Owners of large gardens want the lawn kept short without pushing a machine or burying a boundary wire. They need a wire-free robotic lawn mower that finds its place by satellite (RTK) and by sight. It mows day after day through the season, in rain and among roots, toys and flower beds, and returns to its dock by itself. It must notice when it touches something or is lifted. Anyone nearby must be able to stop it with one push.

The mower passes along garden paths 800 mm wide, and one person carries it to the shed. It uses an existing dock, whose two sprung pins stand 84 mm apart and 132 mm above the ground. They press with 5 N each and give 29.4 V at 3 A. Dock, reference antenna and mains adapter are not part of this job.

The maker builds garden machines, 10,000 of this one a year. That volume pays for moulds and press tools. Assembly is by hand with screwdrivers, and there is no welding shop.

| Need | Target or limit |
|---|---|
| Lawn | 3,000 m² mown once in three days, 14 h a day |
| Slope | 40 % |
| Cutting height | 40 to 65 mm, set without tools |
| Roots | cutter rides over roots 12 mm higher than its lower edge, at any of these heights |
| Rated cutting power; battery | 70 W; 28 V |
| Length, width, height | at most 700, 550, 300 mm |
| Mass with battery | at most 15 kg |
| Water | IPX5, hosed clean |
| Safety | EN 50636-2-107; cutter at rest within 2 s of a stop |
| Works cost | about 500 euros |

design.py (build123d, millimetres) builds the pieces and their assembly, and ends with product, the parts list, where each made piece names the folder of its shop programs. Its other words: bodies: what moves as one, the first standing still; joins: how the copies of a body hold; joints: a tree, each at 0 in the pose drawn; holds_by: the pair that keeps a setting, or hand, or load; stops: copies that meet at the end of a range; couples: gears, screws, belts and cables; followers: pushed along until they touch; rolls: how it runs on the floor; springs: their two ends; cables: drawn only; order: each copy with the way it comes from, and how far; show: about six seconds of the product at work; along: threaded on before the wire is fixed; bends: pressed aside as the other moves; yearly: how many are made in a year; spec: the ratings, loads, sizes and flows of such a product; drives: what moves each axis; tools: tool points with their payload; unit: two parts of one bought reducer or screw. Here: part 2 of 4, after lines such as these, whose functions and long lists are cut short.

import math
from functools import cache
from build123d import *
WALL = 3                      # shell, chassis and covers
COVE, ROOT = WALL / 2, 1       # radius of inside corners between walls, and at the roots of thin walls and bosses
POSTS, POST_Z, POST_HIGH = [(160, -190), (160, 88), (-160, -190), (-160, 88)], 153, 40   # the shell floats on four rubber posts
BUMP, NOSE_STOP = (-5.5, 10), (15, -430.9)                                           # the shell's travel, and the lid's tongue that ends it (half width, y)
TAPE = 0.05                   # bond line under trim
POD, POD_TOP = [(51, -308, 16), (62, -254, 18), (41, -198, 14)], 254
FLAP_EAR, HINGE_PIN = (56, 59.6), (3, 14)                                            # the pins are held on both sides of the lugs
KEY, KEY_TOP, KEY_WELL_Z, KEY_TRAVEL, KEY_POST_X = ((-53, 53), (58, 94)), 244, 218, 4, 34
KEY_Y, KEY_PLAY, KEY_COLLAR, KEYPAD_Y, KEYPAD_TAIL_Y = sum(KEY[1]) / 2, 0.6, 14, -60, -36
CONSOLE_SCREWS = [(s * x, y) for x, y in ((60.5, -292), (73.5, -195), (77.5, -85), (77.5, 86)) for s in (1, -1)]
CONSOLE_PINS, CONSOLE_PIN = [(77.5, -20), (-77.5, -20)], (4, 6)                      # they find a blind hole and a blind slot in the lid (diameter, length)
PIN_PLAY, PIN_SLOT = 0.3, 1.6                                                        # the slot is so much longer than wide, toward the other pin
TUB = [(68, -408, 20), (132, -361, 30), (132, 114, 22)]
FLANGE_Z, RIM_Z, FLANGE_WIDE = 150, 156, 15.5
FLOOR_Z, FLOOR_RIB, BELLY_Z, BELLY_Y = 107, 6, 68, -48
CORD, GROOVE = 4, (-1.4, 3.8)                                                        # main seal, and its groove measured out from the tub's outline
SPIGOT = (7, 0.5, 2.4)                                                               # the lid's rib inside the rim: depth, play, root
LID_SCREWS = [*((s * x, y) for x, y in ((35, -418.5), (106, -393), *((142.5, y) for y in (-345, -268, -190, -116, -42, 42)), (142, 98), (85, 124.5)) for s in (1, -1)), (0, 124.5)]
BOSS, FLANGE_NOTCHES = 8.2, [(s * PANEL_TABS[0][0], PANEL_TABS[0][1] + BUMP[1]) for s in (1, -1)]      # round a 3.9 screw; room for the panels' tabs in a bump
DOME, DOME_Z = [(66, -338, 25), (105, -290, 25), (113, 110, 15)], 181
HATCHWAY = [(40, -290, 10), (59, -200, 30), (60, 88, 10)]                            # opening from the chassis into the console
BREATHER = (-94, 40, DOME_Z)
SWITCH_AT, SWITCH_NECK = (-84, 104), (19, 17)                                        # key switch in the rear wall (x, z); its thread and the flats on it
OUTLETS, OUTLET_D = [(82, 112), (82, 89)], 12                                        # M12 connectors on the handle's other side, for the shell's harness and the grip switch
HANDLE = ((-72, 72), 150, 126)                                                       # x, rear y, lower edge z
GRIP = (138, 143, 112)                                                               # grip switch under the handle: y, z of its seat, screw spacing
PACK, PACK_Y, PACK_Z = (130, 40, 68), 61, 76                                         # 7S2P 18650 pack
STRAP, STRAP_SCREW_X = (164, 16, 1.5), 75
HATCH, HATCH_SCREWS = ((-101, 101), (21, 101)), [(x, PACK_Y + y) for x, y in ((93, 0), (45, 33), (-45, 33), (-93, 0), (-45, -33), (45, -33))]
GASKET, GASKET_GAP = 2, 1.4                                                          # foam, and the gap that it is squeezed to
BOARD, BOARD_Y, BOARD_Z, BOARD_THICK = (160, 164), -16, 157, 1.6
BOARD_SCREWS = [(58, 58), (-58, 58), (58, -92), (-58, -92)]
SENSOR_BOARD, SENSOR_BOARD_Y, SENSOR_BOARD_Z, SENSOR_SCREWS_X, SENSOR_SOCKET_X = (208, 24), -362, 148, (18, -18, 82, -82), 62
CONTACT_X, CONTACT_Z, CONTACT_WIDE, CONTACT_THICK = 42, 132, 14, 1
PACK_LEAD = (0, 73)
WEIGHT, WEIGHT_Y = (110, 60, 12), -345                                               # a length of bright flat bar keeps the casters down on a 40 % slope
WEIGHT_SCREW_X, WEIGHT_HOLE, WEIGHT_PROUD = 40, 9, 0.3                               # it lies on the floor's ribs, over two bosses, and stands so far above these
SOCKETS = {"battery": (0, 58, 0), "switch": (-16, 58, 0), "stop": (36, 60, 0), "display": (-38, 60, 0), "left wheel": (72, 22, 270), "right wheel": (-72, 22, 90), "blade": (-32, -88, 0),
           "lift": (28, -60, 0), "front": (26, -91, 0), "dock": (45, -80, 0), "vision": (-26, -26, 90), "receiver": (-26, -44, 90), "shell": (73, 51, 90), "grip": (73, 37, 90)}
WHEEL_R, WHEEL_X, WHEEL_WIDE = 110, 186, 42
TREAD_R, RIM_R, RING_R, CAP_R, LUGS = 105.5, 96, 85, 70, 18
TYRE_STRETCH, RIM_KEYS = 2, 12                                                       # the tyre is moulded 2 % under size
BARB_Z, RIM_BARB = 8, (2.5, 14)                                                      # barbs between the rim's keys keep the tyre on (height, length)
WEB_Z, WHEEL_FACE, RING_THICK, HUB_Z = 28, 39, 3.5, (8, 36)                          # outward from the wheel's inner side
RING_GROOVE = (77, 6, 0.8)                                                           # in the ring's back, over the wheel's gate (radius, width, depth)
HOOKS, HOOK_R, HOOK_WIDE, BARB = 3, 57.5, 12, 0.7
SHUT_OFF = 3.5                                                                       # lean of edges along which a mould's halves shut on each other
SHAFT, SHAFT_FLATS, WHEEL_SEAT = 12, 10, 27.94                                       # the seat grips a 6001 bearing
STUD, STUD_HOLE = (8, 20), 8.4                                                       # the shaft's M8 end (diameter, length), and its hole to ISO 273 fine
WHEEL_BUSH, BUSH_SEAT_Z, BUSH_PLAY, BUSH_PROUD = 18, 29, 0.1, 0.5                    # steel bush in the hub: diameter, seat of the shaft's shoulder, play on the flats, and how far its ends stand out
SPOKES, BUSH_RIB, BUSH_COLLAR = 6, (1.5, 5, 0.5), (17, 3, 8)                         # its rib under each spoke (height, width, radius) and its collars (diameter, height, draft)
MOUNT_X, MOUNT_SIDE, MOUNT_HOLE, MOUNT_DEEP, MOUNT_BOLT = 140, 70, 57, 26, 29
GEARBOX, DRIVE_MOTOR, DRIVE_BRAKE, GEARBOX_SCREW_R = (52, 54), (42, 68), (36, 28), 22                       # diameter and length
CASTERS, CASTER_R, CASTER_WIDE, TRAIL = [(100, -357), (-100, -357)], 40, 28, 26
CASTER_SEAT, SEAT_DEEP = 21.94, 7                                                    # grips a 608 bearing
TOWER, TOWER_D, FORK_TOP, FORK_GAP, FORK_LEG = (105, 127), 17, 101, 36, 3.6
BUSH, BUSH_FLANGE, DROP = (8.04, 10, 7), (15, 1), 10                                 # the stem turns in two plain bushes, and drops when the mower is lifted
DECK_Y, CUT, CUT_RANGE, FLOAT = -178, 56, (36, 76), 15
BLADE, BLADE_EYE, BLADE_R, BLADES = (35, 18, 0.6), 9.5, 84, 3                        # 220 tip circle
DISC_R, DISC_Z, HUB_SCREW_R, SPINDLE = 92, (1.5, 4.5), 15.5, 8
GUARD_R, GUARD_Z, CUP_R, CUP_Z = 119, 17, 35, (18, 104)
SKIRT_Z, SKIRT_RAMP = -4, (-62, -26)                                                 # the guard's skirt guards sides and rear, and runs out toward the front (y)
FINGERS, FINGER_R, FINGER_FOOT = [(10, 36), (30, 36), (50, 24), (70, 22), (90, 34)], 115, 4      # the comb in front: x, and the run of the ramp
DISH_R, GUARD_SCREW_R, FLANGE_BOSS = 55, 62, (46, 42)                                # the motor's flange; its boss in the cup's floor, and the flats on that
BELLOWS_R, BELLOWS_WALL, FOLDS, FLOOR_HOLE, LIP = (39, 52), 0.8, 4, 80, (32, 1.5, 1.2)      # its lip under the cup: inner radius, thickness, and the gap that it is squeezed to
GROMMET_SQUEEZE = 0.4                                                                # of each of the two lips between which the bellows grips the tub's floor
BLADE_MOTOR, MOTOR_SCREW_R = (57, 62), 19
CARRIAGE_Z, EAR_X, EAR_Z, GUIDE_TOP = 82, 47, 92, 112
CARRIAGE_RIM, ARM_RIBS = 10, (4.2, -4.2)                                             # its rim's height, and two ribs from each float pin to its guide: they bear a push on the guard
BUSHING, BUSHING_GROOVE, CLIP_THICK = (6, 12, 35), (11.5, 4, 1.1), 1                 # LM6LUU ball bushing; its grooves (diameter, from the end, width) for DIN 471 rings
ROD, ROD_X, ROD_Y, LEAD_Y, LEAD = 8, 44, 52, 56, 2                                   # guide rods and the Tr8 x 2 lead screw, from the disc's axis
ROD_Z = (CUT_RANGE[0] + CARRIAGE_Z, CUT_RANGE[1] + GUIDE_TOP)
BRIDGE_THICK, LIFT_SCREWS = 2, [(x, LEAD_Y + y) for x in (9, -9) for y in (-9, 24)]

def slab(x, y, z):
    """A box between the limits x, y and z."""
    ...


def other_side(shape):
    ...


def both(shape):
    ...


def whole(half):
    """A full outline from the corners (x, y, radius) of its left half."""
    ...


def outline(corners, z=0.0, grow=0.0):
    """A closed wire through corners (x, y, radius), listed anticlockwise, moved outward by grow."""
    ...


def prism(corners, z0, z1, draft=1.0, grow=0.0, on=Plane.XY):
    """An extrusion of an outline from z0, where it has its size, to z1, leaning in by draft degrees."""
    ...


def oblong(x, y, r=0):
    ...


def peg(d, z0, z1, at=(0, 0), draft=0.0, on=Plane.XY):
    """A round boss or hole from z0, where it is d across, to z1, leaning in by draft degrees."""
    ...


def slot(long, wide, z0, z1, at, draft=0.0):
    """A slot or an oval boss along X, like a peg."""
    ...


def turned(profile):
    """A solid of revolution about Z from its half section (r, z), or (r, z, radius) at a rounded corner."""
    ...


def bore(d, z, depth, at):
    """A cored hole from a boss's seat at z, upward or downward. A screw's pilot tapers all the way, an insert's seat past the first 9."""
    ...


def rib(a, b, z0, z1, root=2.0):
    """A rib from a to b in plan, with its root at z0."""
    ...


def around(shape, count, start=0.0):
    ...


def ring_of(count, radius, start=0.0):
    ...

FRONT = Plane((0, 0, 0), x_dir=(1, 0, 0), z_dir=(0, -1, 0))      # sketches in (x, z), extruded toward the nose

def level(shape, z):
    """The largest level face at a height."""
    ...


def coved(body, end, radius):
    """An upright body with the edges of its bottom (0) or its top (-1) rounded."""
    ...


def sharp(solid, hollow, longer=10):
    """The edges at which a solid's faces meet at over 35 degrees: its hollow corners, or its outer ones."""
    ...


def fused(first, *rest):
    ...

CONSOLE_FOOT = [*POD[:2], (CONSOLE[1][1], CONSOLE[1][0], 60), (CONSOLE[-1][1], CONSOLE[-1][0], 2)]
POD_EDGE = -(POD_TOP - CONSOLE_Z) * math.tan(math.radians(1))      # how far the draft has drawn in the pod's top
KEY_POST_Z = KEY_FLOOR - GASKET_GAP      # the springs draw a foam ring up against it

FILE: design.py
def make_stop_key():
    low, roof, half = KEY_WELL_Z + KEY_TRAVEL, KEY_TOP - 2.5, KEY[0][1]
    with BuildPart() as key:
        add(prism(oblong(*KEY, 4), low, KEY_TOP + 2))
        add(prism(whole([(half + 1, low - 1), (half + 1, KEY_TOP - 7), (half - 9, KEY_TOP, 6), (0, KEY_TOP + 2, 600)]), -120, -40, 0, on=FRONT), mode=Mode.INTERSECT)
        room = (prism(whole([(half + 1, low - 2), (half + 1, roof - 7.5), (half - 10, roof, 4)]), -120, -40, 0, on=FRONT) & prism(oblong(*KEY, 5), low - 1, roof + 1, 1, -2.8)).solid()
        add(room.fillet(COVE, sharp(room, False, 0).filter_by_position(Axis.Z, low, roof + 1)), mode=Mode.SUBTRACT)
        for x in (KEY_POST_X, -KEY_POST_X):
            add(peg(7.4, KEY_POST_Z, roof + 1, (x, KEY_Y), -0.5))
            add(bore(2.8, KEY_POST_Z, roof - KEY_POST_Z - 1, (x, KEY_Y)), mode=Mode.SUBTRACT)
        add([rib((-7, KEY_Y), (7, KEY_Y), roof + 0.5, KEY_WELL_Z + 13, 1.6), rib((0, KEY_Y - 7), (0, KEY_Y + 7), roof + 0.5, KEY_WELL_Z + 13, 1.6)])      # presses the switch
    return key.part


KEY_SPRING = {"wire": 1, "outer": 15, "active_coils": 5, "free_length": 31, "fitted_length": KEY_TOP - 2.5 - KEY_WELL_Z}


def make_key_spring():
    return sleeve(KEY_SPRING["outer"] - 2 * KEY_SPRING["wire"], KEY_SPRING["outer"], KEY_SPRING["fitted_length"])


def foam_frame(half, inner, outer):
    with BuildPart() as gasket:
        with BuildSketch():
            add(Face(outline(whole(half), 0, outer)))
            add(Face(outline(whole(half), 0, inner)), mode=Mode.SUBTRACT)
        extrude(amount=GASKET)
    return gasket.part


def make_console_gasket():
    return foam_frame(CONSOLE_FOOT, -3, 1.5)


def make_cap_gasket():
    return foam_frame(POD, POD_EDGE - 3.5, POD_EDGE)


# ---------------------------------------------------------------- chassis
TUB_TOP = FLANGE_Z + WALL
HUB_SHOULDER = CASTER_WIDE / 2 - SEAT_DEEP - 0.1      # a bearing pair's shoulders lie 0.2 closer than its spacer is long, so that the nut doesn't preload it


def tub_lean(z):
    """How far the tub's wall has drawn in at the height z."""
    return (TUB_TOP - z) * math.tan(math.radians(1))


MOUNT_BOLTS = [(y, WHEEL_R + z) for y in (MOUNT_BOLT, -MOUNT_BOLT) for z in (MOUNT_BOLT, -MOUNT_BOLT)]
TUB_NOSE = Plane((0, TUB[0][1] + tub_lean(CONTACT_Z), CONTACT_Z), x_dir=(1, 0, 0), z_dir=(0, -math.cos(math.radians(1)), -math.sin(math.radians(1))))
TUB_TAIL = Plane((0, TUB[2][1], TUB_TOP), x_dir=(1, 0, 0), z_dir=(0, math.cos(math.radians(1)), -math.sin(math.radians(1))))
CONTACT_SCREW_X, CONTACT_NUT = CONTACT_X - 25, 2      # a thin nut clamps the contact to its screw's head
WEIGHT_SCREWS, WEIGHT_Z = [(s * WEIGHT_SCREW_X, WEIGHT_Y) for s in (1, -1)], FLOOR_Z + WALL + FLOOR_RIB
WEIGHT_TOP = WEIGHT_Z + WEIGHT[2]


def mount_seat():
    """On the left wall: a ring for the mount's O-ring with four bosses, and the ribs that tie them to it."""
    root = TUB[1][0] - WALL + 0.5
    ties = around(rib((MOUNT_HOLE / 2 + 1, 0), (MOUNT_BOLT * math.sqrt(2), 0), root, MOUNT_X - 1), 4, 45)
    return ([peg(MOUNT_HOLE + 9, MOUNT_X, root, (0, WHEEL_R), -1, Plane.YZ), *(peg(9.6, MOUNT_X, root, at, -1, Plane.YZ) for at in MOUNT_BOLTS)],
            [tie.translate((0, WHEEL_R, 0)).transform_shape(Plane.YZ.reverse_transform) for tie in ties])


def tub_side_holes():
    """In the left wall: the gearmotor's way through it, and the blind seats of the mount's inserts."""
    return [peg(MOUNT_HOLE, MOUNT_X, 124, (0, WHEEL_R), 0.6, Plane.YZ), *(peg(5, MOUNT_X, MOUNT_X - 8.5, at, on=Plane.YZ) for at in MOUNT_BOLTS)]


def flatted(d, across, z0, z1):
    return (peg(d, z0, z1) & slab((-across / 2, across / 2), (-d, d), (z0, z1))).solid()


def tub_tail_holes():
    span, (x, z) = (-TUB[2][1] - 2, -TUB[2][1] + 7), SWITCH_AT
    switch = flatted(*(size + 0.3 for size in SWITCH_NECK), *span).translate((x, z, 0)).transform_shape(FRONT.reverse_transform)
    return [switch, *(peg(OUTLET_D + 0.3, *span, at, on=FRONT) for at in OUTLETS)]


def tub_nose_holes():
    return both(peg(4.4, -TUB[0][1] - 6, -TUB[0][1] + 2, (CONTACT_SCREW_X, CONTACT_Z), on=FRONT))


def tub_hollows(wall=0.0):
    """What is taken from under the tub: the room for deck and casters, the battery's bay, and the pillars under the main board."""
    wide, long, high = PACK
    step = prism([(-440, 40), (BELLY_Y + 1.2, 40), (BELLY_Y, FLOOR_Z, 6), (-440, FLOOR_Z)], -150, 150, 0, wall, Plane.YZ)
    ledge = prism(oblong((-STRAP[0] / 2 - 2, STRAP[0] / 2 + 2), (PACK_Y - long / 2 - 4, PACK_Y + long / 2 + 4), 4), BELLY_Z - 2, PACK_Z + wall, 1, wall)
    pocket = prism(oblong((-wide / 2, wide / 2), (PACK_Y - long / 2, PACK_Y + long / 2), 2), PACK_Z + high + GASKET_GAP + wall, BELLY_Z, -1, 0.5 + wall)
    pillars = [peg(8 + 2 * wall, BOARD_Z - 12 + wall, FLOOR_Z - 1, at, -1) for at in BOARD_SCREWS[2:]]
    return [step, coved(ledge, -1, ROOT + wall), coved(pocket, -1, ROOT + wall / 2), *pillars]


def make_tub():
    plan, floor = whole(TUB), FLOOR_Z + WALL
    (hx0, hx1), handle_y, handle_z = HANDLE
    with BuildPart() as tub:
        add(prism(plan, TUB_TOP, BELLY_Z))
        fillet(tub.faces().sort_by(Axis.Z)[0].edges(), 5)
        # flange with the lugs for the shell's posts, and the carrying handle
        add(prism(plan, TUB_TOP, FLANGE_Z, 1, FLANGE_WIDE))
        fillet(level(tub.part, FLANGE_Z).inner_wires()[0].edges(), COVE)
        add([prism(oblong(sorted((x * 0.85, x * 1.08)), (y - 13, y + 13), 8), TUB_TOP, FLANGE_Z) for x, y in POSTS])
        add([rib((x * 0.815, y + dy), (x * 1.04, y + dy), FLANGE_Z + 1, FLANGE_Z - 14) for x, y in POSTS for dy in (-9.5, 9.5) if y + dy < 90])
        grip = oblong((hx0, hx1), (TUB[2][1] - 2, handle_y), 0)
        grip = [*grip[:2], *((x, y, 14) for x, y, _ in grip[2:])]
        add(prism(grip, TUB_TOP, handle_z))
        hollow = prism([(x, y - 20 * (k < 2), r) for k, (x, y, r) in enumerate(grip)], handle_z - 1, FLANGE_Z, 1, -WALL - 0.5).cut(prism(plan, TUB_TOP, BELLY_Z)).solid()
        add(hollow.fillet(COVE, sharp(hollow, False).filter_by_position(Axis.Z, handle_z, TUB_TOP)), mode=Mode.SUBTRACT)
        grip_screws = [(s * GRIP[2] / 2, GRIP[0]) for s in (1, -1)]
        add([peg(6, GRIP[1], FLANGE_Z + 1, at, -1) for at in grip_screws])
        add([bore(2.3, GRIP[1], 8.5, at) for at in grip_screws], mode=Mode.SUBTRACT)
        seats, ties = ([piece for left in group for piece in both(left)] for group in mount_seat())
        add(seats)
        fillet([edge for side in tub.faces().filter_by(lambda f: abs(f.normal_at().X) > 0.99) for root in side.inner_wires() for edge in root.edges()], ROOT)
        add(ties)
        add(tub_hollows(), mode=Mode.SUBTRACT)
        room = coved(prism(plan, TUB_TOP, BELLY_Z + WALL, 1, -WALL), 0, 2).cut(*tub_hollows(WALL)).solid()
        add(room.fillet(COVE, sharp(room, False, 1).filter_by_position(Axis.Z, BELLY_Z, FLANGE_Z)), mode=Mode.SUBTRACT)
        add([peg(20, FLANGE_Z - 1, RIM_Z, at) for at in FLANGE_NOTCHES], mode=Mode.SUBTRACT)
        # ribs that keep the charging contacts from turning
        edge = CONTACT_WIDE / 2 + 0.2
        add([r for v in ((edge, edge + 1.8), (-edge - 1.8, -edge)) for r in both(prism(oblong((CONTACT_SCREW_X - 7, CONTACT_SCREW_X + 5), v), -0.5, 4.6, 3, on=TUB_NOSE))])
        # the seal's groove and the lid's screws
        for inner, outer in ((-WALL, GROOVE[0]), (GROOVE[1], GROOVE[1] + 1.6)):
            add(prism(plan, TUB_TOP, RIM_Z, 1, outer).cut(prism(plan, TUB_TOP, RIM_Z, -1, inner)))
        add([peg(BOSS, TUB_TOP - 1, z, at, 1) for at in LID_SCREWS for z in (RIM_Z, FLANGE_Z - 9)])
        add([peg(3.2, FLANGE_Z - 10, RIM_Z + 1, at) for at in LID_SCREWS], mode=Mode.SUBTRACT)
        with Locations([(*at, TUB_TOP) for at in POSTS]):
            CounterSinkHole(3.3, 4.5, WALL + 0.5, 90)
        # caster towers, the collar round the bellows' opening and the guide rods' bosses; then floor ribs and gussets
        rods = [(s * ROD_X, DECK_Y + ROD_Y) for s in (1, -1)]
        add([peg(TOWER_D + 0.4, floor - 1, z, at, 0.6) for at in CASTERS for z in TOWER])
        add([peg(FLOOR_HOLE + 12.6, floor - 1, floor + 4, (0, DECK_Y), 1), *(peg(12, ROD_Z[0], floor - 1, at, -1) for at in rods)])
        fillet(sharp(tub.solid(), True, 30).filter_by_position(Axis.Z, FLOOR_Z - 0.1, floor + 0.1).filter_by_position(Axis.Y, TUB[0][1], BELLY_Y), ROOT)
        ribs = [((-127.5, y), (127.5, y)) for y in (WEIGHT_Y, -290, -240, -85)] + [((x, -375), (x, BELLY_Y - 8)) for x in (75, -75)] + [((0, -403), (0, DECK_Y - FLOOR_HOLE / 2 - 5))]
        ribs += [((x, y - 24.5), (x, -290)) for x, y in CASTERS]
        add([rib(a, b, floor - 0.5, floor + FLOOR_RIB) for a, b in ribs])
        add([rib((x - 20, y), (x + 20, y), floor - 0.5, floor + 10) for x, y in CASTERS] + [rib((x, y - 18), (x, y + 20), floor - 0.5, floor + 10, 2.3) for x, y in CASTERS])
        with Locations([(*at, TOWER[1]) for at in CASTERS]):
            CounterSinkHole(BUSH[1] / 2, BUSH[1] / 2 + 0.5, TOWER[1] - TOWER[0], 90)
        add([coved(peg(FLOOR_HOLE + 7, floor, floor + 5, (0, DECK_Y), -1), 0, ROOT), peg(FLOOR_HOLE, FLOOR_Z - 1, floor + 1, (0, DECK_Y))], mode=Mode.SUBTRACT)
        # bosses: main board, battery strap, hatch and nose weight
        straps = [(s * STRAP_SCREW_X, PACK_Y) for s in (1, -1)]
        add([peg(6, BOARD_Z, BOARD_Z - (10.5 if y < 0 else 11), (x, y), -1) for x, y in BOARD_SCREWS])
        add([peg(7.8, PACK_Z + 14, PACK_Z + 1, at, -1) for at in straps] + [peg(9, BELLY_Z + 13, BELLY_Z + 1, at, -1) for at in HATCH_SCREWS])
        add([peg(BOSS, WEIGHT_TOP - WEIGHT_PROUD, floor - 1, at, -0.6) for at in WEIGHT_SCREWS])
        add([bore(3.2, WEIGHT_TOP - WEIGHT_PROUD, -16, at) for at in WEIGHT_SCREWS], mode=Mode.SUBTRACT)
        add([*(bore(6, ROD_Z[0], -8.5, at) for at in rods), *(bore(2.3, BOARD_Z, -9.5, at) for at in BOARD_SCREWS), *(bore(3.2, PACK_Z, 12, at) for at in straps),
             *(bore(5, BELLY_Z, 11, at) for at in HATCH_SCREWS), peg(12, PACK_Z + PACK[2], PACK_Z + PACK[2] + 6, PACK_LEAD)], mode=Mode.SUBTRACT)
        add([*tub_side_holes(), *map(other_side, tub_side_holes()), *tub_nose_holes(), *tub_tail_holes()], mode=Mode.SUBTRACT)
    return tub.part


def make_lid():
    top = RIM_Z + WALL
    sensor_screws, (deep, play, root) = [(x, SENSOR_BOARD_Y) for x in SENSOR_SCREWS_X], SPIGOT
    with BuildPart() as lid:
        add(prism(whole(TUB), RIM_Z, top, 1, FLANGE_WIDE))
        add(prism(oblong((-NOSE_STOP[0], NOSE_STOP[0]), (NOSE_STOP[1], TUB[0][1]), 4), RIM_Z, top))
        add(prism(whole(DOME), RIM_Z, DOME_Z, 3))
        fillet(lid.faces().sort_by(Axis.Z)[-1].edges(), 4)
        fillet(level(lid.part, top).inner_wires()[0].edges(), COVE)
        room = prism(whole(DOME), RIM_Z - 1, DOME_Z - WALL, 3, -WALL)
        add(room.fillet(1.5, room.faces().sort_by(Axis.Z)[-1].edges()), mode=Mode.SUBTRACT)
        add([rib((s * (108.5 + y / 50), y), (s * 135, y), top - 0.5, top + 5) for y in (-225, -160, -95, -25, 25, 85) for s in (1, -1)])
        # the spigot finds the tub's rim and stiffens the edge over the seal
        add(prism(whole(TUB), RIM_Z, RIM_Z - deep, 5, -WALL - play).cut(prism(whole(TUB), RIM_Z, RIM_Z - deep, -1, -WALL - play - root)))
        add([prism(whole(HATCHWAY), DOME_Z - WALL - 1, DOME_Z + 1), *(peg(20, RIM_Z - 1, top + 1, at) for at in FLANGE_NOTCHES)], mode=Mode.SUBTRACT)
        add([peg(BOSS, DOME_Z - 1, DOME_Z - 13, at, 1) for at in CONSOLE_SCREWS])
        add([peg(BOSS, DOME_Z - 1, DOME_Z - 9, CONSOLE_PINS[0], 1), slot(BOSS + PIN_SLOT, BOSS, DOME_Z - 1, DOME_Z - 9, CONSOLE_PINS[1], 1)])
        add([peg(6, SENSOR_BOARD_Z, RIM_Z + 1, at, -1) for at in sensor_screws])
        seat, floor = CONSOLE_PIN[0] + PIN_PLAY, DOME_Z - CONSOLE_PIN[1] - 1
        add([peg(seat, DOME_Z, floor, CONSOLE_PINS[0], 0.6), slot(seat + PIN_SLOT, seat, DOME_Z, floor, CONSOLE_PINS[1], 0.6)], mode=Mode.SUBTRACT)
        add([bore(3.2, DOME_Z, -11, at) for at in CONSOLE_SCREWS] + [bore(2.3, SENSOR_BOARD_Z, 8.8, at) for at in sensor_screws], mode=Mode.SUBTRACT)
        with Locations([(x, y, top) for x, y in LID_SCREWS]):
            Hole(2.2, WALL + 1)
        with Locations(BREATHER):
            Hole(6.1, WALL + 0.5)
    return lid.part


def make_main_seal():
    path = outline(whole(TUB), 0, sum(GROOVE) / 2)
    with BuildPart() as seal:
        with BuildSketch(Plane(path @ 0, z_dir=path % 0)):
            Circle(CORD / 2)
        sweep(path=path)
    return seal.part


def make_hatch():
    (y0, y1), top = HATCH[1], BELLY_Z - GASKET_GAP
    with BuildPart() as hatch:
        add(prism(oblong(*HATCH, 10), top, top - WALL - 4))
        add(prism(oblong(*HATCH, 10), top - WALL, top - 10, -1, -2.2), mode=Mode.SUBTRACT)
        add([rib((x, y0 + 1), (x, y1 - 1), top - 2, top - WALL - 3.5) for x in (-70, -22, 22, 70)])
        with BuildSketch(Plane.XY.offset(top)):      # pads that limit the gasket's squeeze
            with Locations(HATCH_SCREWS):
                Circle(3.8)
        extrude(amount=GASKET_GAP)
        with Locations([(*at, BELLY_Z) for at in HATCH_SCREWS]):
            Hole(2.2)
    return hatch.part


def make_hatch_gasket():
    with BuildPart() as gasket:
        with BuildSketch():
            RectangleRounded(STRAP[0] + 13.6, PACK[1] + 17.6, 8)
            RectangleRounded(STRAP[0] + 4.6, PACK[1] + 8.6, 4, mode=Mode.SUBTRACT)
        extrude(amount=GASKET)
    return gasket.part


def make_strap():
    with BuildPart() as strap:
        with BuildSketch():
            RectangleRounded(*STRAP[:2], 3)
            with Locations((STRAP_SCREW_X, 0), (-STRAP_SCREW_X, 0)):
                Circle(2.2, mode=Mode.SUBTRACT)
        extrude(amount=STRAP[2])
    return strap.part


def make_nose_weight():
    with BuildPart() as weight:
        with BuildSketch():
            Rectangle(*WEIGHT[:2])
        extrude(amount=WEIGHT[2])
        with Locations([(s * WEIGHT_SCREW_X, 0, WEIGHT[2]) for s in (1, -1)]):
            Hole(WEIGHT_HOLE / 2)
    return weight.part


CONTACT_FOOT, CONTACT_RISE, CONTACT_PAD, CONTACT_BEND = (-7, 8), 8, 38, 3        # along the strip from its screw; the pad stands off the wall


def make_contact():
    t, (x0, x1) = CONTACT_THICK, CONTACT_FOOT
    with BuildPart() as contact:
        with BuildSketch(Plane.XZ):
            add(Face(outline([(x0, 0), (x1 + t, 0, CONTACT_BEND + t), (x1 + t, CONTACT_RISE, CONTACT_BEND), (CONTACT_PAD, CONTACT_RISE), (CONTACT_PAD, CONTACT_RISE + t),
                              (x1, CONTACT_RISE + t, CONTACT_BEND + t), (x1, t, CONTACT_BEND), (x0, t)])))
        extrude(amount=CONTACT_WIDE / 2, both=True)
        with Locations((0, 0, t)):
            Hole(2.15, t)
    return contact.part


def bare_board(size, holes, pegs=()):
    with BuildPart() as board:
        with BuildSketch():
            RectangleRounded(*size, 3)
            with Locations(holes):
                Circle(1.6, mode=Mode.SUBTRACT)
            for at in pegs:
                with Locations(at):
                    Circle(1.5, mode=Mode.SUBTRACT)
        extrude(amount=BOARD_THICK)
    return board.part


MAIN_BOARD_HOLES = [(x, y - BOARD_Y) for x, y in BOARD_SCREWS]
SOCKET_PEGS = [(x + math.copysign(3.66, x), y - BOARD_Y + dy) for x, y, _ in (SOCKETS["left wheel"], SOCKETS["right wheel"]) for dy in (-3.85, 3.85)]      # of the 10-pole Micro-Fit 43045 sockets that lie on their side
SENSOR_BOARD_HOLES = [(x, 0) for x in SENSOR_SCREWS_X]


def make_main_board():
    return bare_board(BOARD, MAIN_BOARD_HOLES, SOCKET_PEGS)


def make_sensor_board():
    return bare_board(SENSOR_BOARD, SENSOR_BOARD_HOLES)


# ---------------------------------------------------------------- drive wheels; Z points outward along the axle
MOUNT_FLANGE = 3.5
SEAT_Z = MOUNT_DEEP + WALL + 1      # the wheel bearing's shoulder


def make_motor_mount():
    r = GEARBOX[0] / 2
    with BuildPart() as mount:
        add(prism(oblong((-MOUNT_SIDE / 2, MOUNT_SIDE / 2), (-MOUNT_SIDE / 2, MOUNT_SIDE / 2), 8), 0, MOUNT_FLANGE))
        add(turned([(0, -2.8), (MOUNT_HOLE / 2 - 0.6, -2.8), (MOUNT_HOLE / 2 - 0.15, -2), (MOUNT_HOLE / 2 - 0.15, 1), (r + 3.6, 1), (r + 3, MOUNT_DEEP + WALL), (17, MOUNT_DEEP + WALL), (16.7, SEAT_Z + 15), (0, SEAT_Z + 15)]))
        # gearbox, and the seat of bearing and lip seal; the gearbox's pilot has 0.4 all round, so that the bearing alone centres it
        add(turned([(0, -3), (r + 0.8, -3), (r + 0.4, MOUNT_DEEP), (11.4, MOUNT_DEEP), (11.4, SEAT_Z), (WHEEL_SEAT / 2, SEAT_Z), (WHEEL_SEAT / 2, SEAT_Z + 14.4), (14.6, SEAT_Z + 15), (0, SEAT_Z + 15)]), mode=Mode.SUBTRACT)
        with BuildSketch():      # groove for an O-ring 60 x 2
            Circle(32.5)
            Circle(29.8, mode=Mode.SUBTRACT)
        extrude(amount=1.5, mode=Mode.SUBTRACT)
        with Locations((0, 0, MOUNT_FLANGE)), GridLocations(2 * MOUNT_BOLT, 2 * MOUNT_BOLT, 2, 2):
            Hole(2.2, MOUNT_FLANGE)
        with Locations((0, 0, MOUNT_DEEP + WALL)), PolarLocations(GEARBOX_SCREW_R, 4):
            Hole(2.3, WALL + 0.1)
    return mount.part


def rim_r(z):
    """The rim's radius, which falls to both sides from the barbs."""
    return RIM_R - abs(z - BARB_Z) * math.tan(math.radians(0.7))


def rim_keys(low):
    """Keys along the rim that carry the drive into the tyre."""
    return around(prism(oblong((RIM_R - 2.6, RIM_R + 1.6), (-1.6, 1.6)), low, WHEEL_FACE - 3, 0.7), RIM_KEYS, 180 / RIM_KEYS)


def rim_barbs(r):
    """The tyre goes on over their ramps, and its pockets catch behind their square faces."""
    high, long = RIM_BARB
    barb = prism([(r - 1, BARB_Z), (r + high, BARB_Z), (r + high - 0.1, BARB_Z + 1), (r - 1, BARB_Z + 4)], -long / 2, long / 2, 0, on=FRONT)
    return around(barb, RIM_KEYS)


BUSH_RIB_Z = (HUB_Z[0] + BUSH_COLLAR[1], HUB_Z[1] - BUSH_COLLAR[1])

def ribbed(z0, z1):
    """A length of the wheel bush's ribbed outline."""
    high, wide, corner = BUSH_RIB
    with BuildPart() as body:
        with BuildSketch(Plane.XY.offset(z0)) as plan:
            Circle(WHEEL_BUSH / 2)
            with PolarLocations(WHEEL_BUSH / 2, SPOKES, 180 / SPOKES):
                Rectangle(2 * high, wide)
            fillet(plan.vertices(), corner)
        extrude(amount=z1 - z0)
    return body.solid()


def wheel_bush_body():
    """Its ribs drive the hub, which closes over both their ends."""
    d, _, draft = BUSH_COLLAR
    return fused(ribbed(*BUSH_RIB_Z), *(peg(d, root, end, draft=draft) for root, end in zip(BUSH_RIB_Z, HUB_Z)))


def make_wheel_bush():
    """It takes the shaft's flats, and the nut clamps its floor on the shaft's shoulder, metal on metal."""
    body = wheel_bush_body()
    with BuildPart() as bush:
        add(body)
        add(flatted(SHAFT + BUSH_PLAY, SHAFT_FLATS + BUSH_PLAY, HUB_Z[0], BUSH_SEAT_Z), mode=Mode.SUBTRACT)
        chamfer(level(bush.part, HUB_Z[0]).inner_wires()[0].edges(), 0.8)
        with Locations((0, 0, HUB_Z[1])):
            Hole(STUD_HOLE / 2)
    return bush.part


def make_wheel():
    """It is moulded over its bush."""
    hub, step, hoop = WHEEL_BUSH / 2 + 4, CAP_R - 5, HUB_Z[0] + 1.5
    low, top, bush = HUB_Z[0] + BUSH_PROUD, HUB_Z[1] - BUSH_PROUD, wheel_bush_body()
    with BuildPart() as wheel:
        add(turned([(0, low), (hub - 0.2, low), (hub, WEB_Z, COVE), (step - 2.3, WEB_Z, COVE), (step - 2, hoop), (step - 0.2, hoop), (step + 0.3, WHEEL_FACE - WALL, COVE),
                    (rim_r(WHEEL_FACE) - WALL, WHEEL_FACE - WALL, COVE), (RIM_R - WALL + 0.1, 0), (rim_r(0), 0), (RIM_R, BARB_Z), (rim_r(WHEEL_FACE - 0.8), WHEEL_FACE - 0.8),
                    (rim_r(WHEEL_FACE) - 0.8, WHEEL_FACE), (step - 2.3, WHEEL_FACE), (step - 2.5, WEB_Z + WALL, COVE), (hub, WEB_Z + WALL, COVE), (hub - 0.1, top), (0, top)]))
        add(around(rib((hub - 1.5, 0), (step - 1, 0), WEB_Z + 1, HUB_Z[0] + 2), SPOKES, 180 / SPOKES) + around(rib((step - 1, 0), (RIM_R - 2, 0), WHEEL_FACE - 2, HUB_Z[0] + 2, 2.15), 12))
        add(rim_keys(BARB_Z) + rim_barbs(RIM_R))
        add(bush, mode=Mode.SUBTRACT)
        with BuildSketch(Plane.XY.offset(WEB_Z)):      # windows for the cap's hooks
            with PolarLocations(HOOK_R - 1.9, HOOKS):
                Rectangle(4, HOOK_WIDE + 0.6)
        extrude(amount=WALL, mode=Mode.SUBTRACT)
    return wheel.part


def make_tyre():
    middle = WHEEL_WIDE / 2
    lug = [(TREAD_R - 1.5, -7), (WHEEL_R, -2, 1), (WHEEL_R, 2, 1), (TREAD_R - 1.5, 7)]
    with BuildPart() as tyre:
        add(turned([(RIM_R - TYRE_STRETCH, 0), (TREAD_R - 0.4, 0), (TREAD_R, middle), (TREAD_R - 0.4, WHEEL_WIDE - 1.5), (TREAD_R - 2, WHEEL_WIDE), (RING_R + 0.3, WHEEL_WIDE), (RING_R + 0.3, WHEEL_FACE), (rim_r(WHEEL_FACE) - TYRE_STRETCH, WHEEL_FACE)]))
        add(around(prism(lug, middle, WHEEL_WIDE - 4, 0), LUGS, -90) + around(prism(lug, middle, 2, 0), LUGS, -90 + 180 / LUGS))
        add(rim_keys(-0.5) + rim_barbs(RIM_R - TYRE_STRETCH), mode=Mode.SUBTRACT)
    return tyre.part


def make_wheel_ring():
    r, wide, deep = RING_GROOVE
    groove = [(r - wide / 2 - 2, 0), (r - wide / 2, deep), (r + wide / 2, deep), (r + wide / 2 + 2, 0)]
    with BuildPart() as ring:
        with BuildSketch(Plane.XZ):
            Polygon((CAP_R - 6.9, 0), *groove, (RING_R, 0), (RING_R - 0.1, RING_THICK - 0.6), (RING_R - 0.7, RING_THICK), (CAP_R - 7, RING_THICK), align=None)
        revolve(axis=Axis.Z)
    return ring.part


def sector(r0, r1, degrees, corner):
    half = math.radians(degrees / 2)
    return [(r0 * math.cos(half), -r0 * math.sin(half), corner), (r1 * math.cos(half), -r1 * math.sin(half), corner), (r1 * 1.02, 0, r1 * 0.5), (r1 * math.cos(half), r1 * math.sin(half), corner), (r0 * math.cos(half), r0 * math.sin(half), corner)]


CAP_Z, CAP_FACE, CAP_THICK, HOOK_LEAN = WHEEL_FACE + RING_THICK, WHEEL_FACE + RING_THICK + 4, 2.2, 0.2


def hook_taper():
    """Between the leaning sides of a hook, which has its width where it enters the wheel's web."""
    root = HOOK_WIDE / 2 + (CAP_FACE - WEB_Z - WALL) * math.tan(math.radians(SHUT_OFF))
    return prism(oblong((HOOK_R - 5, HOOK_R + 5), (-root, root)), CAP_FACE, WEB_Z - 5, SHUT_OFF)


def make_wheel_cap():
    face, wall = CAP_FACE, CAP_THICK
    block = sector(14, 35, 44, 2.5)
    with BuildPart() as cap:
        add(turned([(0, CAP_Z), (CAP_R, CAP_Z), (CAP_R - 0.3, face - 1.5), (CAP_R - 2, face), (21.5, face, ROOT), (19.5, face + 8.5), (18, face + 10), (0, face + 10)]))
        add(around(prism(block, face - 1, face + 5, 15), 3, 60))
        add(turned([(0, CAP_Z - 1), (CAP_R - 2.6, CAP_Z - 1), (CAP_R - 3, face - wall, ROOT), (19.6, face - wall), (17.2, face + 10 - wall, ROOT), (0, face + 10 - wall)]), mode=Mode.SUBTRACT)
        add(around(prism(block, face - wall - 0.5, face + 5 - wall, 15, -1.8), 3, 60), mode=Mode.SUBTRACT)
        add(around(prism(sector(38, 54, 62, 3), face - 0.7, face + 1, -20), 3), mode=Mode.SUBTRACT)
        add(turned([(CAP_R - 9.2, face - 1), (CAP_R - 9, WHEEL_FACE - 2), (CAP_R - 7.9, WHEEL_FACE - 2), (CAP_R - 7.4, WHEEL_FACE), (CAP_R - 7.3, face - 1)]))      # pilot in the wheel's dish
        fillet(sharp(cap.solid(), True, 300), ROOT)
        hook = [(HOOK_R - 2, face - 1), (HOOK_R - 1.4, WEB_Z - 4), (HOOK_R - 0.6, WEB_Z - 4), (HOOK_R + BARB, WEB_Z - 0.7), (HOOK_R + BARB, WEB_Z - 0.05), (HOOK_R, WEB_Z - 0.05), (HOOK_R - HOOK_LEAN, face - wall), (HOOK_R - HOOK_LEAN, face - 1)]
        add(around(prism(hook, -HOOK_WIDE, HOOK_WIDE, 0, on=FRONT) & hook_taper(), HOOKS))
        with BuildSketch(Plane.XY.offset(face - wall)):      # slots over the barbs, and the pattern's other slots
            with PolarLocations(HOOK_R - HOOK_LEAN + 1.2, HOOKS):
                Rectangle(2.4, HOOK_WIDE + 10)
            with PolarLocations(HOOK_R + 1.2, HOOKS, 60):
                SlotOverall(10, 2.4, rotation=90)
            with PolarLocations(45, HOOKS, 60):
                SlotOverall(16, 2.4)
        extrude(amount=wall, mode=Mode.SUBTRACT)
    return cap.part


# ---------------------------------------------------------------- casters
FORK_CROWN = 90


def fork_gap(reach=0):
    """The room between the fork's legs, and the stem's hole."""
    half = FORK_GAP / 2
    section = whole([(half + 0.2, 25 - reach), (half + 0.2, 26), (half, CASTER_R - 6.5), (half, CASTER_R + 6.5), (half - 0.6, FORK_CROWN - 4, 4)])
    on = Plane((0, 0, 0), x_dir=(0, 0, 1), z_dir=(-1, 0, 0))
    return fused(prism(section, -50, 25, 0, on=on), peg(7.95, -FORK_TOP - 1, -FORK_CROWN + 6, on=FRONT))


def make_caster_fork():
    """X trails, Y is up and Z lies along the axle."""
    side = [(-14, FORK_CROWN, 3), (-14, FORK_CROWN - 12, 10), (TRAIL - 7, CASTER_R - 11, 9), (TRAIL + 12, CASTER_R - 11, 9), (TRAIL + 11, CASTER_R + 16, 30), (17, FORK_CROWN, 4)]
    with BuildPart() as fork:
        add([prism(side, 0, s * (FORK_GAP / 2 + FORK_LEG)) for s in (1, -1)])
        add(peg(14.6, -FORK_TOP, -FORK_CROWN + 1, on=FRONT))
        add([prism([(-12, FORK_CROWN - 1), (15, FORK_CROWN - 1), (6, FORK_TOP - 1), (-6, FORK_TOP - 1)], 0, s, 0) for s in (1, -1)])
        add(fork_gap(), mode=Mode.SUBTRACT)
        with Locations((TRAIL, CASTER_R, FORK_GAP)):
            Hole(4.1)
    return fork.part


def make_caster_wheel():
    half = CASTER_WIDE / 2
    upper = [(10, 0), (10.1, HUB_SHOULDER), (CASTER_SEAT / 2, HUB_SHOULDER), (CASTER_SEAT / 2, half - 0.5), (11.5, half), (13.6, half), (13.8, 1.3, ROOT),
             (CASTER_R - 3.2, 1.3, ROOT), (CASTER_R - 3, half + 1), (CASTER_R - 1.2, half + 1), (CASTER_R - 0.3, half - 3), (CASTER_R, 0)]
    with BuildPart() as wheel:
        add(turned(upper + [(r, -z, *radius) for r, z, *radius in upper[-2:0:-1]]))
        add([spoke for z in (half - 2, 2 - half) for spoke in around(rib((12.8, 0), (CASTER_R - 2, 0), 0, z, 1.8), 6)])
    return wheel.part


E_CLIP, STEM_MAGNET = (7, 14, 0.9), (5, 2)      # DIN 6799: groove, outside, thickness
STEM_FOOT, STEM_GROOVE = FORK_CROWN - 4, TOWER[1] + BUSH_FLANGE[1] + DROP
STEM_TOP, COLLAR_TOP = STEM_GROOVE + 3.5, TOWER[0] - BUSH_FLANGE[1]
STEM = (8, 7.96, 12)      # knurled shank, journal, collar


def make_caster_stem():
    """The collar carries the mower, the clip's groove ends the drop, and a magnet sits in the tip."""
    shank, journal, collar = (d / 2 for d in STEM)
    groove, over = E_CLIP[0] / 2, STEM_GROOVE + E_CLIP[2] + 0.05
    with BuildPart() as stem:
        add(turned([(0, STEM_FOOT), (shank - 0.6, STEM_FOOT), (shank, STEM_FOOT + 1), (shank, FORK_TOP), (collar, FORK_TOP), (collar, COLLAR_TOP), (journal, COLLAR_TOP), (journal, STEM_GROOVE),
                    (groove, STEM_GROOVE), (groove, over), (journal, over), (journal, STEM_TOP - 0.8), (journal - 0.5, STEM_TOP), (0, STEM_TOP)]))
        with Locations((0, 0, STEM_TOP)):
            Hole(STEM_MAGNET[0] / 2 + TAPE, STEM_MAGNET[1])
    return stem.part


# ---------------------------------------------------------------- cutting deck; the origin is on the disc's axis at the blades' underside
EARS = [(EAR_X, 0), (-EAR_X, 0)]
MOTOR_Z = CUP_Z[0] + WALL
CLIP_Z = (BUSHING_GROOVE[1], BUSHING[2] - BUSHING_GROOVE[1] - CLIP_THICK)      # the two rings on a bushing
EAR_SPAN = (EAR_Z + CLIP_Z[0] + CLIP_THICK + 0.1, EAR_Z + CLIP_Z[1] - 0.1)


def make_motor_cup():
    low, top = CUP_Z
    with BuildPart() as cup:
        add(peg(2 * CUP_R, low, top, draft=-0.55))
        add(prism(whole([(20, -39, 20), (EAR_X + 9.3, -8, 7), (EAR_X + 9.3, 8, 7), (20, 39, 20)]), top, top - WALL))
        add([peg(17.6, top - 1, z, at, 1) for at in EARS for z in EAR_SPAN] + both(rib((CUP_R - 1, 0), (EAR_X - 7, 0), top - 1, EAR_SPAN[0] + 1)))
        add(peg(2 * CUP_R - 5.4, MOTOR_Z, top + 1, draft=-0.55), mode=Mode.SUBTRACT)
        with Locations([(*at, EAR_SPAN[1]) for at in EARS]):
            CounterSinkHole(BUSHING[1] / 2, BUSHING[1] / 2 + 0.4, counter_sink_angle=90)
        with BuildSketch(Plane.XY.offset(MOTOR_Z)):      # groove for an O-ring 50 x 2 under the motor's face
            Circle(27.5)
            Circle(24.8, mode=Mode.SUBTRACT)
        extrude(amount=-1.5, mode=Mode.SUBTRACT)
        add(flatted(FLANGE_BOSS[0] + 0.6, FLANGE_BOSS[1] + 0.3, low, MOTOR_Z), mode=Mode.SUBTRACT)
    return cup.part


GUARD_SCREWS_AT, GUARD_TOP_Z = ring_of(4, GUARD_SCREW_R, 45), GUARD_Z + WALL
FLANGE_SEAT, FLANGE_TAP_TOP, TRAY_Z = MOTOR_Z - 5, GUARD_TOP_Z + 6, CUP_Z[0] - LIP[2]      # under the motor's screws; the top of the tapped bosses; the dish's floor


def flange_holes():
    """For the motor's screws, and the dish's drains."""
    return [*(peg(4.4, FLANGE_SEAT, MOTOR_Z, at, -3) for at in ring_of(4, MOTOR_SCREW_R, 45)), *(peg(6, TRAY_Z - WALL, TRAY_Z, at, -4) for at in ring_of(4, DISH_R - 9))]


def make_motor_flange():
    """The motor is screwed metal on metal to its boss, and sheds its heat through the dish into the disc's draught. The cup's floor and the bellows' lip lie between the two."""
    land, rim, boss, flats = CUP_Z[0], GUARD_TOP_Z, FLANGE_BOSS[0] / 2, FLANGE_BOSS[1] / 2
    with BuildPart() as flange:
        with BuildSketch(Plane.XZ):
            add(Face(outline([(11, FLANGE_SEAT), (23.5, FLANGE_SEAT, 3), (31, TRAY_Z - WALL, 3), (DISH_R - 0.4, TRAY_Z - WALL, 2.5), (DISH_R, rim, 0.8), (GUARD_SCREW_R + 5.6, rim),
                              (GUARD_SCREW_R + 5.4, rim + WALL, 1), (DISH_R - 2.7, rim + WALL, 1.5), (DISH_R - 3.2, TRAY_Z, 1), (LIP[0] - 0.2, TRAY_Z), (LIP[0] - 0.4, land), (boss, land, 0.5),
                              (boss - 0.1, MOTOR_Z - 0.5), (boss - 0.6, MOTOR_Z), (12.8, MOTOR_Z), (12.6, MOTOR_Z - 2.2), (10.8, MOTOR_Z - 2.2)])))
        revolve(axis=Axis.Z)
        add([peg(9, rim + 1, FLANGE_TAP_TOP, at, 3) for at in GUARD_SCREWS_AT])
        add(both(prism(oblong((flats, boss + 3), (-13, 13)), land, MOTOR_Z + 1, -2)) + flange_holes(), mode=Mode.SUBTRACT)
        add(prism(oblong((GUARD_SCREW_R + 5, GUARD_SCREW_R + 8), (-12, 12)), rim, rim + WALL + 1, -1.5), mode=Mode.SUBTRACT)      # the gate is trimmed on this flat
        with Locations([(*at, FLANGE_TAP_TOP) for at in GUARD_SCREWS_AT]):
            Hole(2)
    return flange.part


BELLOWS_Z = (CUP_Z[0] - (LIP[1] + LIP[2]) / 2, FLOOR_Z - CUT)      # from its lip to the tub's floor, at the middle cut


def make_bellows():
    """Its lower end is a flat lip, its upper end a grommet in the tub's floor."""
    (root, crest), (low, floor), hole = BELLOWS_R, BELLOWS_Z, FLOOR_HOLE / 2
    start, end, top = low + LIP[1], floor - 2, floor + WALL
    step = (end - start) / (2 * FOLDS)
    across = BELLOWS_WALL / math.sin(math.atan2(step, crest - root))      # the wall, measured level
    folds = [((root, crest)[k % 2], start + k * step, k % 2) for k in range(1, 2 * FOLDS)]
    outside = [(r, z, 0.4 + BELLOWS_WALL * tip) for r, z, tip in folds]
    inside = [(r - across, z, 0.4 + BELLOWS_WALL * (1 - tip)) for r, z, tip in folds[::-1]]
    under, over = floor + GROMMET_SQUEEZE, top - GROMMET_SQUEEZE
    grommet = [(hole + 3, floor - 1), (hole + 3, under), (hole + 0.2, under), (hole + 0.2, over), (hole + 2, over), (hole + 2, top + 0.6), (hole - 0.6, top + 3), (hole - 2, top + 3)]
    with BuildPart() as bellows:
        with BuildSketch(Plane.XZ):
            add(Face(outline([(LIP[0], low), (hole + 0.6, low), (hole + 0.6, start), *outside, (hole + 0.6, end), *grommet, (hole - 2, end), *inside, (hole - 2, start), (LIP[0], start)])))
        revolve(axis=Axis.Z)
    return bellows.part


def make_blade_guard():
    """Grass passes upright through the comb; its ramps ride the deck up over a root."""
    feet = [(x, -round(math.sqrt(FINGER_R ** 2 - (x - 1.5) ** 2)), run) for x, run in FINGERS]
    tips = [(x + 1.5, y - FINGER_FOOT - run) for x, y, run in feet]
    apron = whole([(*tips[1], 3), (*tips[2], 3), (*tips[3], 10), (tips[4][0] + 2, tips[4][1] + 1, 3), (GUARD_R - 8, SKIRT_RAMP[1] - 14, 0)])
    with BuildPart() as guard:
        add(turned([(DISH_R + 0.9, GUARD_Z), (GUARD_R - 3.3, GUARD_Z, COVE), (GUARD_R - 2.9, SKIRT_Z), (GUARD_R - 0.4, SKIRT_Z), (GUARD_R, GUARD_TOP_Z), (DISH_R + 0.8, GUARD_TOP_Z)]))
        add(prism([(-130, SKIRT_Z - 1), (SKIRT_RAMP[1], SKIRT_Z - 1), (SKIRT_RAMP[0], GUARD_Z), (-130, GUARD_Z)], -130, 130, 0, on=Plane.YZ), mode=Mode.SUBTRACT)
        add(prism(apron, GUARD_TOP_Z, GUARD_Z, 0).cut(peg(2 * GUARD_R - 20, GUARD_Z, GUARD_TOP_Z)))
        for x, y, run in feet:
            side = prism([(y - FINGER_FOOT, SKIRT_Z, 4), (y, SKIRT_Z, 1), (y + 0.5, GUARD_Z), (y - FINGER_FOOT - run + 2, GUARD_Z)], x - 2, x + 2, 0, on=Plane.YZ)
            add(both(side & prism(oblong((x - 1.3, x + 1.3), (-170, -60)), GUARD_Z, SKIRT_Z, 0.6)))
        fillet(sharp(guard.solid(), True, 20), ROOT)
        add(around(rib((GUARD_SCREW_R + 7, 0), (GUARD_R - 2, 0), GUARD_TOP_Z - 0.5, GUARD_TOP_Z + 4), 12, 15))
        with Locations([(*at, GUARD_TOP_Z) for at in GUARD_SCREWS_AT]):
            Hole(2.2, WALL)
    return guard.part


HUB = {"spigot": 16, "flange": 44, "neck": 18, "low": 2, "flange top": DISC_Z[1] + 6, "top": 17.5, "key": (2, 5)}
DISC_KEY = (10, 4.5, 1.2)      # DIN 6885 key 2 x 2: length, lower end, depth in the spindle


def make_blade_hub():
    spigot, flange, neck = (HUB[k] / 2 for k in ("spigot", "flange", "neck"))
    with BuildPart() as hub:
        add(turned([(0, HUB["low"]), (spigot - 0.5, HUB["low"]), (spigot, HUB["low"] + 0.5), (spigot, DISC_Z[1]), (flange, DISC_Z[1]), (flange, HUB["flange top"]),
                    (neck, HUB["flange top"]), (neck, HUB["top"] - 0.5), (neck - 0.5, HUB["top"]), (0, HUB["top"])]))
        with Locations((0, 0, HUB["top"])):
            CounterSinkHole(SPINDLE / 2, SPINDLE / 2 + 0.4, counter_sink_angle=90)
        add(slab((0, HUB["key"][1]), (-HUB["key"][0] / 2, HUB["key"][0] / 2), (0, 20)), mode=Mode.SUBTRACT)
        with Locations((0, 0, HUB["flange top"])), PolarLocations(HUB_SCREW_R, 3, 60):
            Hole(2)
    return hub.part


PIVOTS = ring_of(BLADES, BLADE_R)


def make_blade_disc():
    low, top = DISC_Z
    with BuildPart() as disc:
        add(peg(2 * DISC_R, low, top, draft=3))      # no rim: clippings fly off
        add(around(rib((25, 0), (DISC_R - 3, 0), top - 0.5, top + 3.5), 6, 30) + [peg(10, top + 5.5, top - 1, at, -1) for at in PIVOTS])
        with Locations((0, 0, top + 5.5)):
            Hole(HUB["spigot"] / 2 + 0.1)
            with PolarLocations(BLADE_R, BLADES):
                Hole(2.5)
            with PolarLocations(HUB_SCREW_R, 3, 60):
                Hole(2.2)
    return disc.part


BLADE_HOLE, BLADE_BEVEL = 6.3, 20


def make_blade():
    long, wide, thick = BLADE
    land = wide / 2 - thick / math.tan(math.radians(BLADE_BEVEL))
    with BuildPart() as blade:
        with BuildSketch(Plane.YZ.offset(-BLADE_EYE)):
            Polygon((-wide / 2, 0), (wide / 2, 0), (land, thick), (-land, thick), align=None)
        extrude(amount=long)
        with Locations((0, 0, thick)):
            Hole(BLADE_HOLE / 2)
    return blade.part


BLADE_SCREW = {"head": (9.5, 2.6), "shoulder": 6, "neck": (3.1, 1.2), "thread": 8, "socket": (3, 2)}


def make_blade_screw():
    (head, high), shoulder, tip = BLADE_SCREW["head"], BLADE_SCREW["shoulder"], DISC_Z[0] + BLADE_SCREW["thread"]
    neck, run_out = BLADE_SCREW["neck"]
    with BuildPart() as screw:
        add(turned([(0, -high), (head / 2 - 0.6, -high), (head / 2, 0.6 - high), (head / 2, 0), (shoulder / 2, 0), (shoulder / 2, DISC_Z[0]),
                    (neck / 2, DISC_Z[0]), (neck / 2, DISC_Z[0] + run_out), (2, DISC_Z[0] + run_out), (2, tip), (0, tip)]))
        with BuildSketch(Plane.XY.offset(-high)):
            RegularPolygon(BLADE_SCREW["socket"][0] / 2, 6, major_radius=False)
        extrude(amount=BLADE_SCREW["socket"][1], mode=Mode.SUBTRACT)
    return screw.part


RODS = [(ROD_X, ROD_Y), (-ROD_X, ROD_Y)]
NUT_SCREWS = [(8, LEAD_Y), (-8, LEAD_Y)]


def make_carriage():
    top = CARRIAGE_Z + WALL
    plan = whole([(24, -45, 20), (EAR_X + 10.5, -12, 14), (EAR_X + 10.5, LEAD_Y + 13, 10)])
    with BuildPart() as carriage:
        add(prism(plan, CARRIAGE_Z, top + CARRIAGE_RIM))
        add(prism(plan, top, top + CARRIAGE_RIM + 1, -1, -2), mode=Mode.SUBTRACT)
        add([peg(13, GUIDE_TOP, top - 1, at, -0.6) for at in RODS] + [peg(12, EAR_Z, top - 1, at, -1) for at in EARS])
        add([arm for dx in ARM_RIBS for arm in both(rib((EAR_X + dx, 0), (ROD_X + dx, ROD_Y), top - 0.5, top + 6.5, WALL))])
        add(both(rib((EAR_X + 4, 0), (EAR_X + 9.5, 0), top - 0.5, top + 6, WALL)))
        add([rib((5 - ROD_X, ROD_Y - 3), (-20, 44), top - 0.5, top + 6.5, 1.8), rib((ROD_X - 5, ROD_Y - 3), (20, 44), top - 0.5, top + 6.5, 1.8), rib((-21, 44), (21, 44), top - 0.5, top + 6.4, 1.8)])
        with Locations((0, 0, GUIDE_TOP)):
            Hole(CUP_R + 3)
            with Locations(RODS):
                Hole(ROD / 2 + 0.1)
            with Locations(EARS):
                Hole(3)
            with Locations((0, LEAD_Y)):
                Hole(5.15)
            with Locations(NUT_SCREWS):
                Hole(1.65)
    return carriage.part


ROD_STUD, ROD_TAP, ROD_PIN = 7, 10, (3, 35)


def make_guide_rod():
    """Its foot is an M5 stud with a relief, its top is tapped M4, and a pin through the cross hole tightens it."""
    long = ROD_Z[1] - ROD_Z[0]
    with BuildPart() as rod:
        add(turned([(0, -ROD_STUD), (1.9, -ROD_STUD), (2.5, 0.6 - ROD_STUD), (2.5, -1.6), (1.9, -1.6), (1.9, 0), (ROD / 2, 0), (ROD / 2, long - 0.5), (ROD / 2 - 0.5, long), (0, long)]))
        with Locations((0, 0, long)):
            Hole(2, ROD_TAP)
            Hole(1.65, ROD_TAP + 3)
        add(peg(ROD_PIN[0], -ROD, ROD, (0, ROD_PIN[1]), on=Plane.YZ), mode=Mode.SUBTRACT)
    return rod.part


BRIDGE = whole([(ROD_X + 8, ROD_Y - 10, 4), (ROD_X + 8, ROD_Y + 10, 4), (17, ROD_Y + 18, 6), (17, LEAD_Y + 31, 4)])


def make_bridge():
    with BuildPart() as bridge:
        with BuildSketch():
            add(Face(outline(BRIDGE)))
            with Locations(RODS):
                Circle(2.15, mode=Mode.SUBTRACT)
            with Locations(LIFT_SCREWS):
                Circle(1.7, mode=Mode.SUBTRACT)
            with Locations((0, LEAD_Y)):
                Circle(5, mode=Mode.SUBTRACT)
        extrude(amount=BRIDGE_THICK)
    return bridge.part


# ---------------------------------------------------------------- standard parts
def spun(profile):
    with BuildPart() as part:
        with BuildSketch(Plane.XZ):
            Polygon(*profile, align=None)
        revolve(axis=Axis.Z)
    return part.part


def sleeve(inside, outside, long):
    return spun([(inside / 2, 0), (outside / 2, 0), (outside / 2, long), (inside / 2, long)])


def pan_screw(d, long, head, high, point):
    """A pan head with a cross recess; point: the tip's radius and length."""
    with BuildPart() as screw:
        add(turned([(0, -long), (point[0], -long), (d / 2, point[1] - long), (d / 2, 0), (head / 2, 0), (head / 2, high * 0.5), (head * 0.32, high), (0, high)]))
        with BuildSketch(Plane.XY.offset(high)):
            Rectangle(d, d / 5)
            Rectangle(d / 5, d)
        extrude(amount=-high * 0.6, mode=Mode.SUBTRACT)
    return screw.part


def make_tapping_screw(d, long):
    return pan_screw(d, long, 1.9 * d, 0.83 * d, (0.1 * d, 0.8 * d))


def make_machine_screw(d, long):
    """ISO 7045."""
    return pan_screw(d, long, *{3: (5.6, 2.4), 4: (8, 3.1)}[d], (0.39 * d, 0.12 * d))


def socket_screw(profile, key, top):
    with BuildPart() as screw:
        add(turned(profile))
        with BuildSketch(Plane.XY.offset(top)):
            RegularPolygon(key / 2, 6, major_radius=False)
        extrude(amount=-key * 0.6, mode=Mode.SUBTRACT)
    return screw.part


def make_cap_screw(long):
    """ISO 4762 M4."""
    return socket_screw([(0, -long), (1.55, -long), (2, 0.5 - long), (2, 0), (3.5, 0), (3.5, 3.6), (3.15, 4), (0, 4)], 3, 4)


def make_button_screw(long):
    """ISO 7380 M4."""
    return socket_screw([(0, -long), (1.55, -long), (2, 0.5 - long), (2, 0), (3.8, 0), (3.8, 0.35), (3.45, 0.9), (1.6, 2.2), (0, 2.2)], 2.5, 2.2)


FLOAT_SHOULDER, FLOAT_THREAD = BUSHING[2] + FLOAT, 9.5


def make_shoulder_screw():
    """ISO 7379, shoulder 6 on an M5 thread; the origin is under the shoulder."""
    r, top = BUSHING[0] / 2 - 0.02, FLOAT_SHOULDER + 4.5
    return socket_screw([(0, -FLOAT_THREAD), (2, -FLOAT_THREAD), (2.5, 0.6 - FLOAT_THREAD), (2.5, 0), (r, 0), (r, FLOAT_SHOULDER), (5, FLOAT_SHOULDER), (5, top), (0, top)], 3, top)


def make_ball_bushing():
    (bore_d, outside, long), (groove, inset, wide) = BUSHING, BUSHING_GROOVE
    r, notch = outside / 2, groove / 2
    side = [(r, 0), (r, inset), (notch, inset), (notch, inset + wide), (r, inset + wide)]
    return spun([(bore_d / 2, 0), *side, *((x, long - z) for x, z in side[::-1]), (bore_d / 2, long)])


def make_circlip():
    """DIN 471 for a shaft of 12."""
    with BuildPart() as clip:
        with BuildSketch():
            Circle(7.5)
            with Locations((2.6, 7), (-2.6, 7)):
                Circle(1.9)
                Circle(0.85, mode=Mode.SUBTRACT)
            Circle(BUSHING_GROOVE[0] / 2, mode=Mode.SUBTRACT)
            with Locations((0, 7)):
                Rectangle(1.6, 6, mode=Mode.SUBTRACT)
        extrude(amount=CLIP_THICK)
    return clip.part


def make_block(wide, long, high):
    with BuildPart() as block:
        with BuildSketch():
            Rectangle(wide, long)
        extrude(amount=high)
    return block.part


def make_tower_cap():
    """It is stretched 3 % over a caster's tower."""
    r = TOWER_D / 2 - 0.2
    return spun([(r, 0), (r + 1.5, 0), (r + 1.5, 21.5), (r, 23), (0, 23), (0, 21.7), (r - 1, 21.7), (r, 20.7)])


def make_flanged_bush():
    """It is sold 0.06 over size, for an H7 bore. The origin is under its flange."""
    (inside, seat, long), (flange, thick) = BUSH, BUSH_FLANGE
    outside = seat + 0.06
    return spun([(inside / 2, thick - long), (outside / 2 - 0.4, thick - long), (outside / 2, thick - long + 0.7), (outside / 2, 0), (flange / 2, 0), (flange / 2, thick), (inside / 2 + 0.4, thick), (inside / 2, thick - 0.4)])


def make_e_clip():
    groove, outside, thick = E_CLIP
    with BuildPart() as clip:
        with BuildSketch():
            Circle(outside / 2)
            Circle(groove / 2, mode=Mode.SUBTRACT)
            with Locations((outside / 2, 0)):
                Rectangle(outside, 0.87 * groove, mode=Mode.SUBTRACT)
        extrude(amount=thick)
    return clip.part


def make_flange_nut():
    """DIN 6923 M6."""
    with BuildPart() as nut:
        add([make_nut(6, 10, 6), spun([(3, 0), (7.1, 0), (7.1, 1.1), (4.5, 2), (3, 2)])])
    return nut.part


def make_ring_terminal():
    with BuildPart() as terminal:
        add([sleeve(4.3, 8, 0.8), slab((3, 8), (-1.5, 1.5), (0, 0.8)), peg(3.6, 7, 14, (0, 1.8), on=Plane.YZ)])
    return terminal.part


def make_nut(d, across, high, collar=0.0):
    with BuildPart() as nut:
        with BuildSketch():
            RegularPolygon(across / 2, 6, major_radius=False)
        extrude(amount=high)
        if collar:
            add(peg(across * 0.94, high, high + collar, draft=15))
        with Locations((0, 0, high + collar)):
            Hole(d / 2)
    return nut.part


def make_insert(d, long):
    return spun([(d / 2, 0), (d / 2, -long), (d / 2 + 0.5, -long), (d / 2 + 0.5, 0)])


def make_o_ring(inside, cord):
    with BuildPart() as ring:
        Torus((inside + cord) / 2, cord / 2)
    return ring.part


def make_lip_seal(shaft, outside, wide):
    r, big = shaft / 2, outside / 2
    return spun([(r, 1), (r + 1.2, 0.6), (r + 2.2, wide - 1.5), (big - 1.5, wide - 1.5), (big - 1.5, 0), (big, 0), (big, wide), (r + 1, wide), (r, 2)])


def make_breather():
    with BuildPart() as vent:
        add(turned([(0, -10), (6, -10), (6, 3), (8, 3), (8, 5), (6, 6), (0, 6)]))
        with BuildSketch():
            RegularPolygon(8.5, 6, major_radius=False)
        extrude(amount=3)
    return vent.part


def make_caster_axle():
    """ISO 7380 M8 x 55."""
    return socket_screw([(0, -55), (3.4, -55), (4, -54.4), (4, 0), (7, 0), (7, 0.7), (6.35, 1.8), (2.9, 4.4), (0, 4.4)], 5, 4.4)


def make_post(stud):
    """Half of a waisted rubber buffer 20 x 40, with its M6 stud."""
    return spun([(0, -stud), (2.2, -stud), (3, 0.8 - stud), (3, 0), (10, 0), (10, 3), (7.5, POST_HIGH / 2), (0, POST_HIGH / 2)])


def make_pin(d, long):
    return spun([(0, 0), (d / 2 - 0.3, 0), (d / 2, 0.5), (d / 2, long - 0.5), (d / 2 - 0.3, long), (0, long)])


def make_hinge_pin():
    r, long = HINGE_PIN[0] / 2, HINGE_PIN[1]
    return spun([(0, 0), (r - 0.3, 0), (r, 0.5), (r, long - 3), (r + 0.04, long - 2.6), (r + 0.04, long), (0, long)])


# ---------------------------------------------------------------- bought units
def tapped(d, pitch, spots, z0, z1, male=False):
    return [{"male": male, "d": d, "pitch": pitch, "from": [x, y, z0], "to": [x, y, z1]} for x, y in spots]
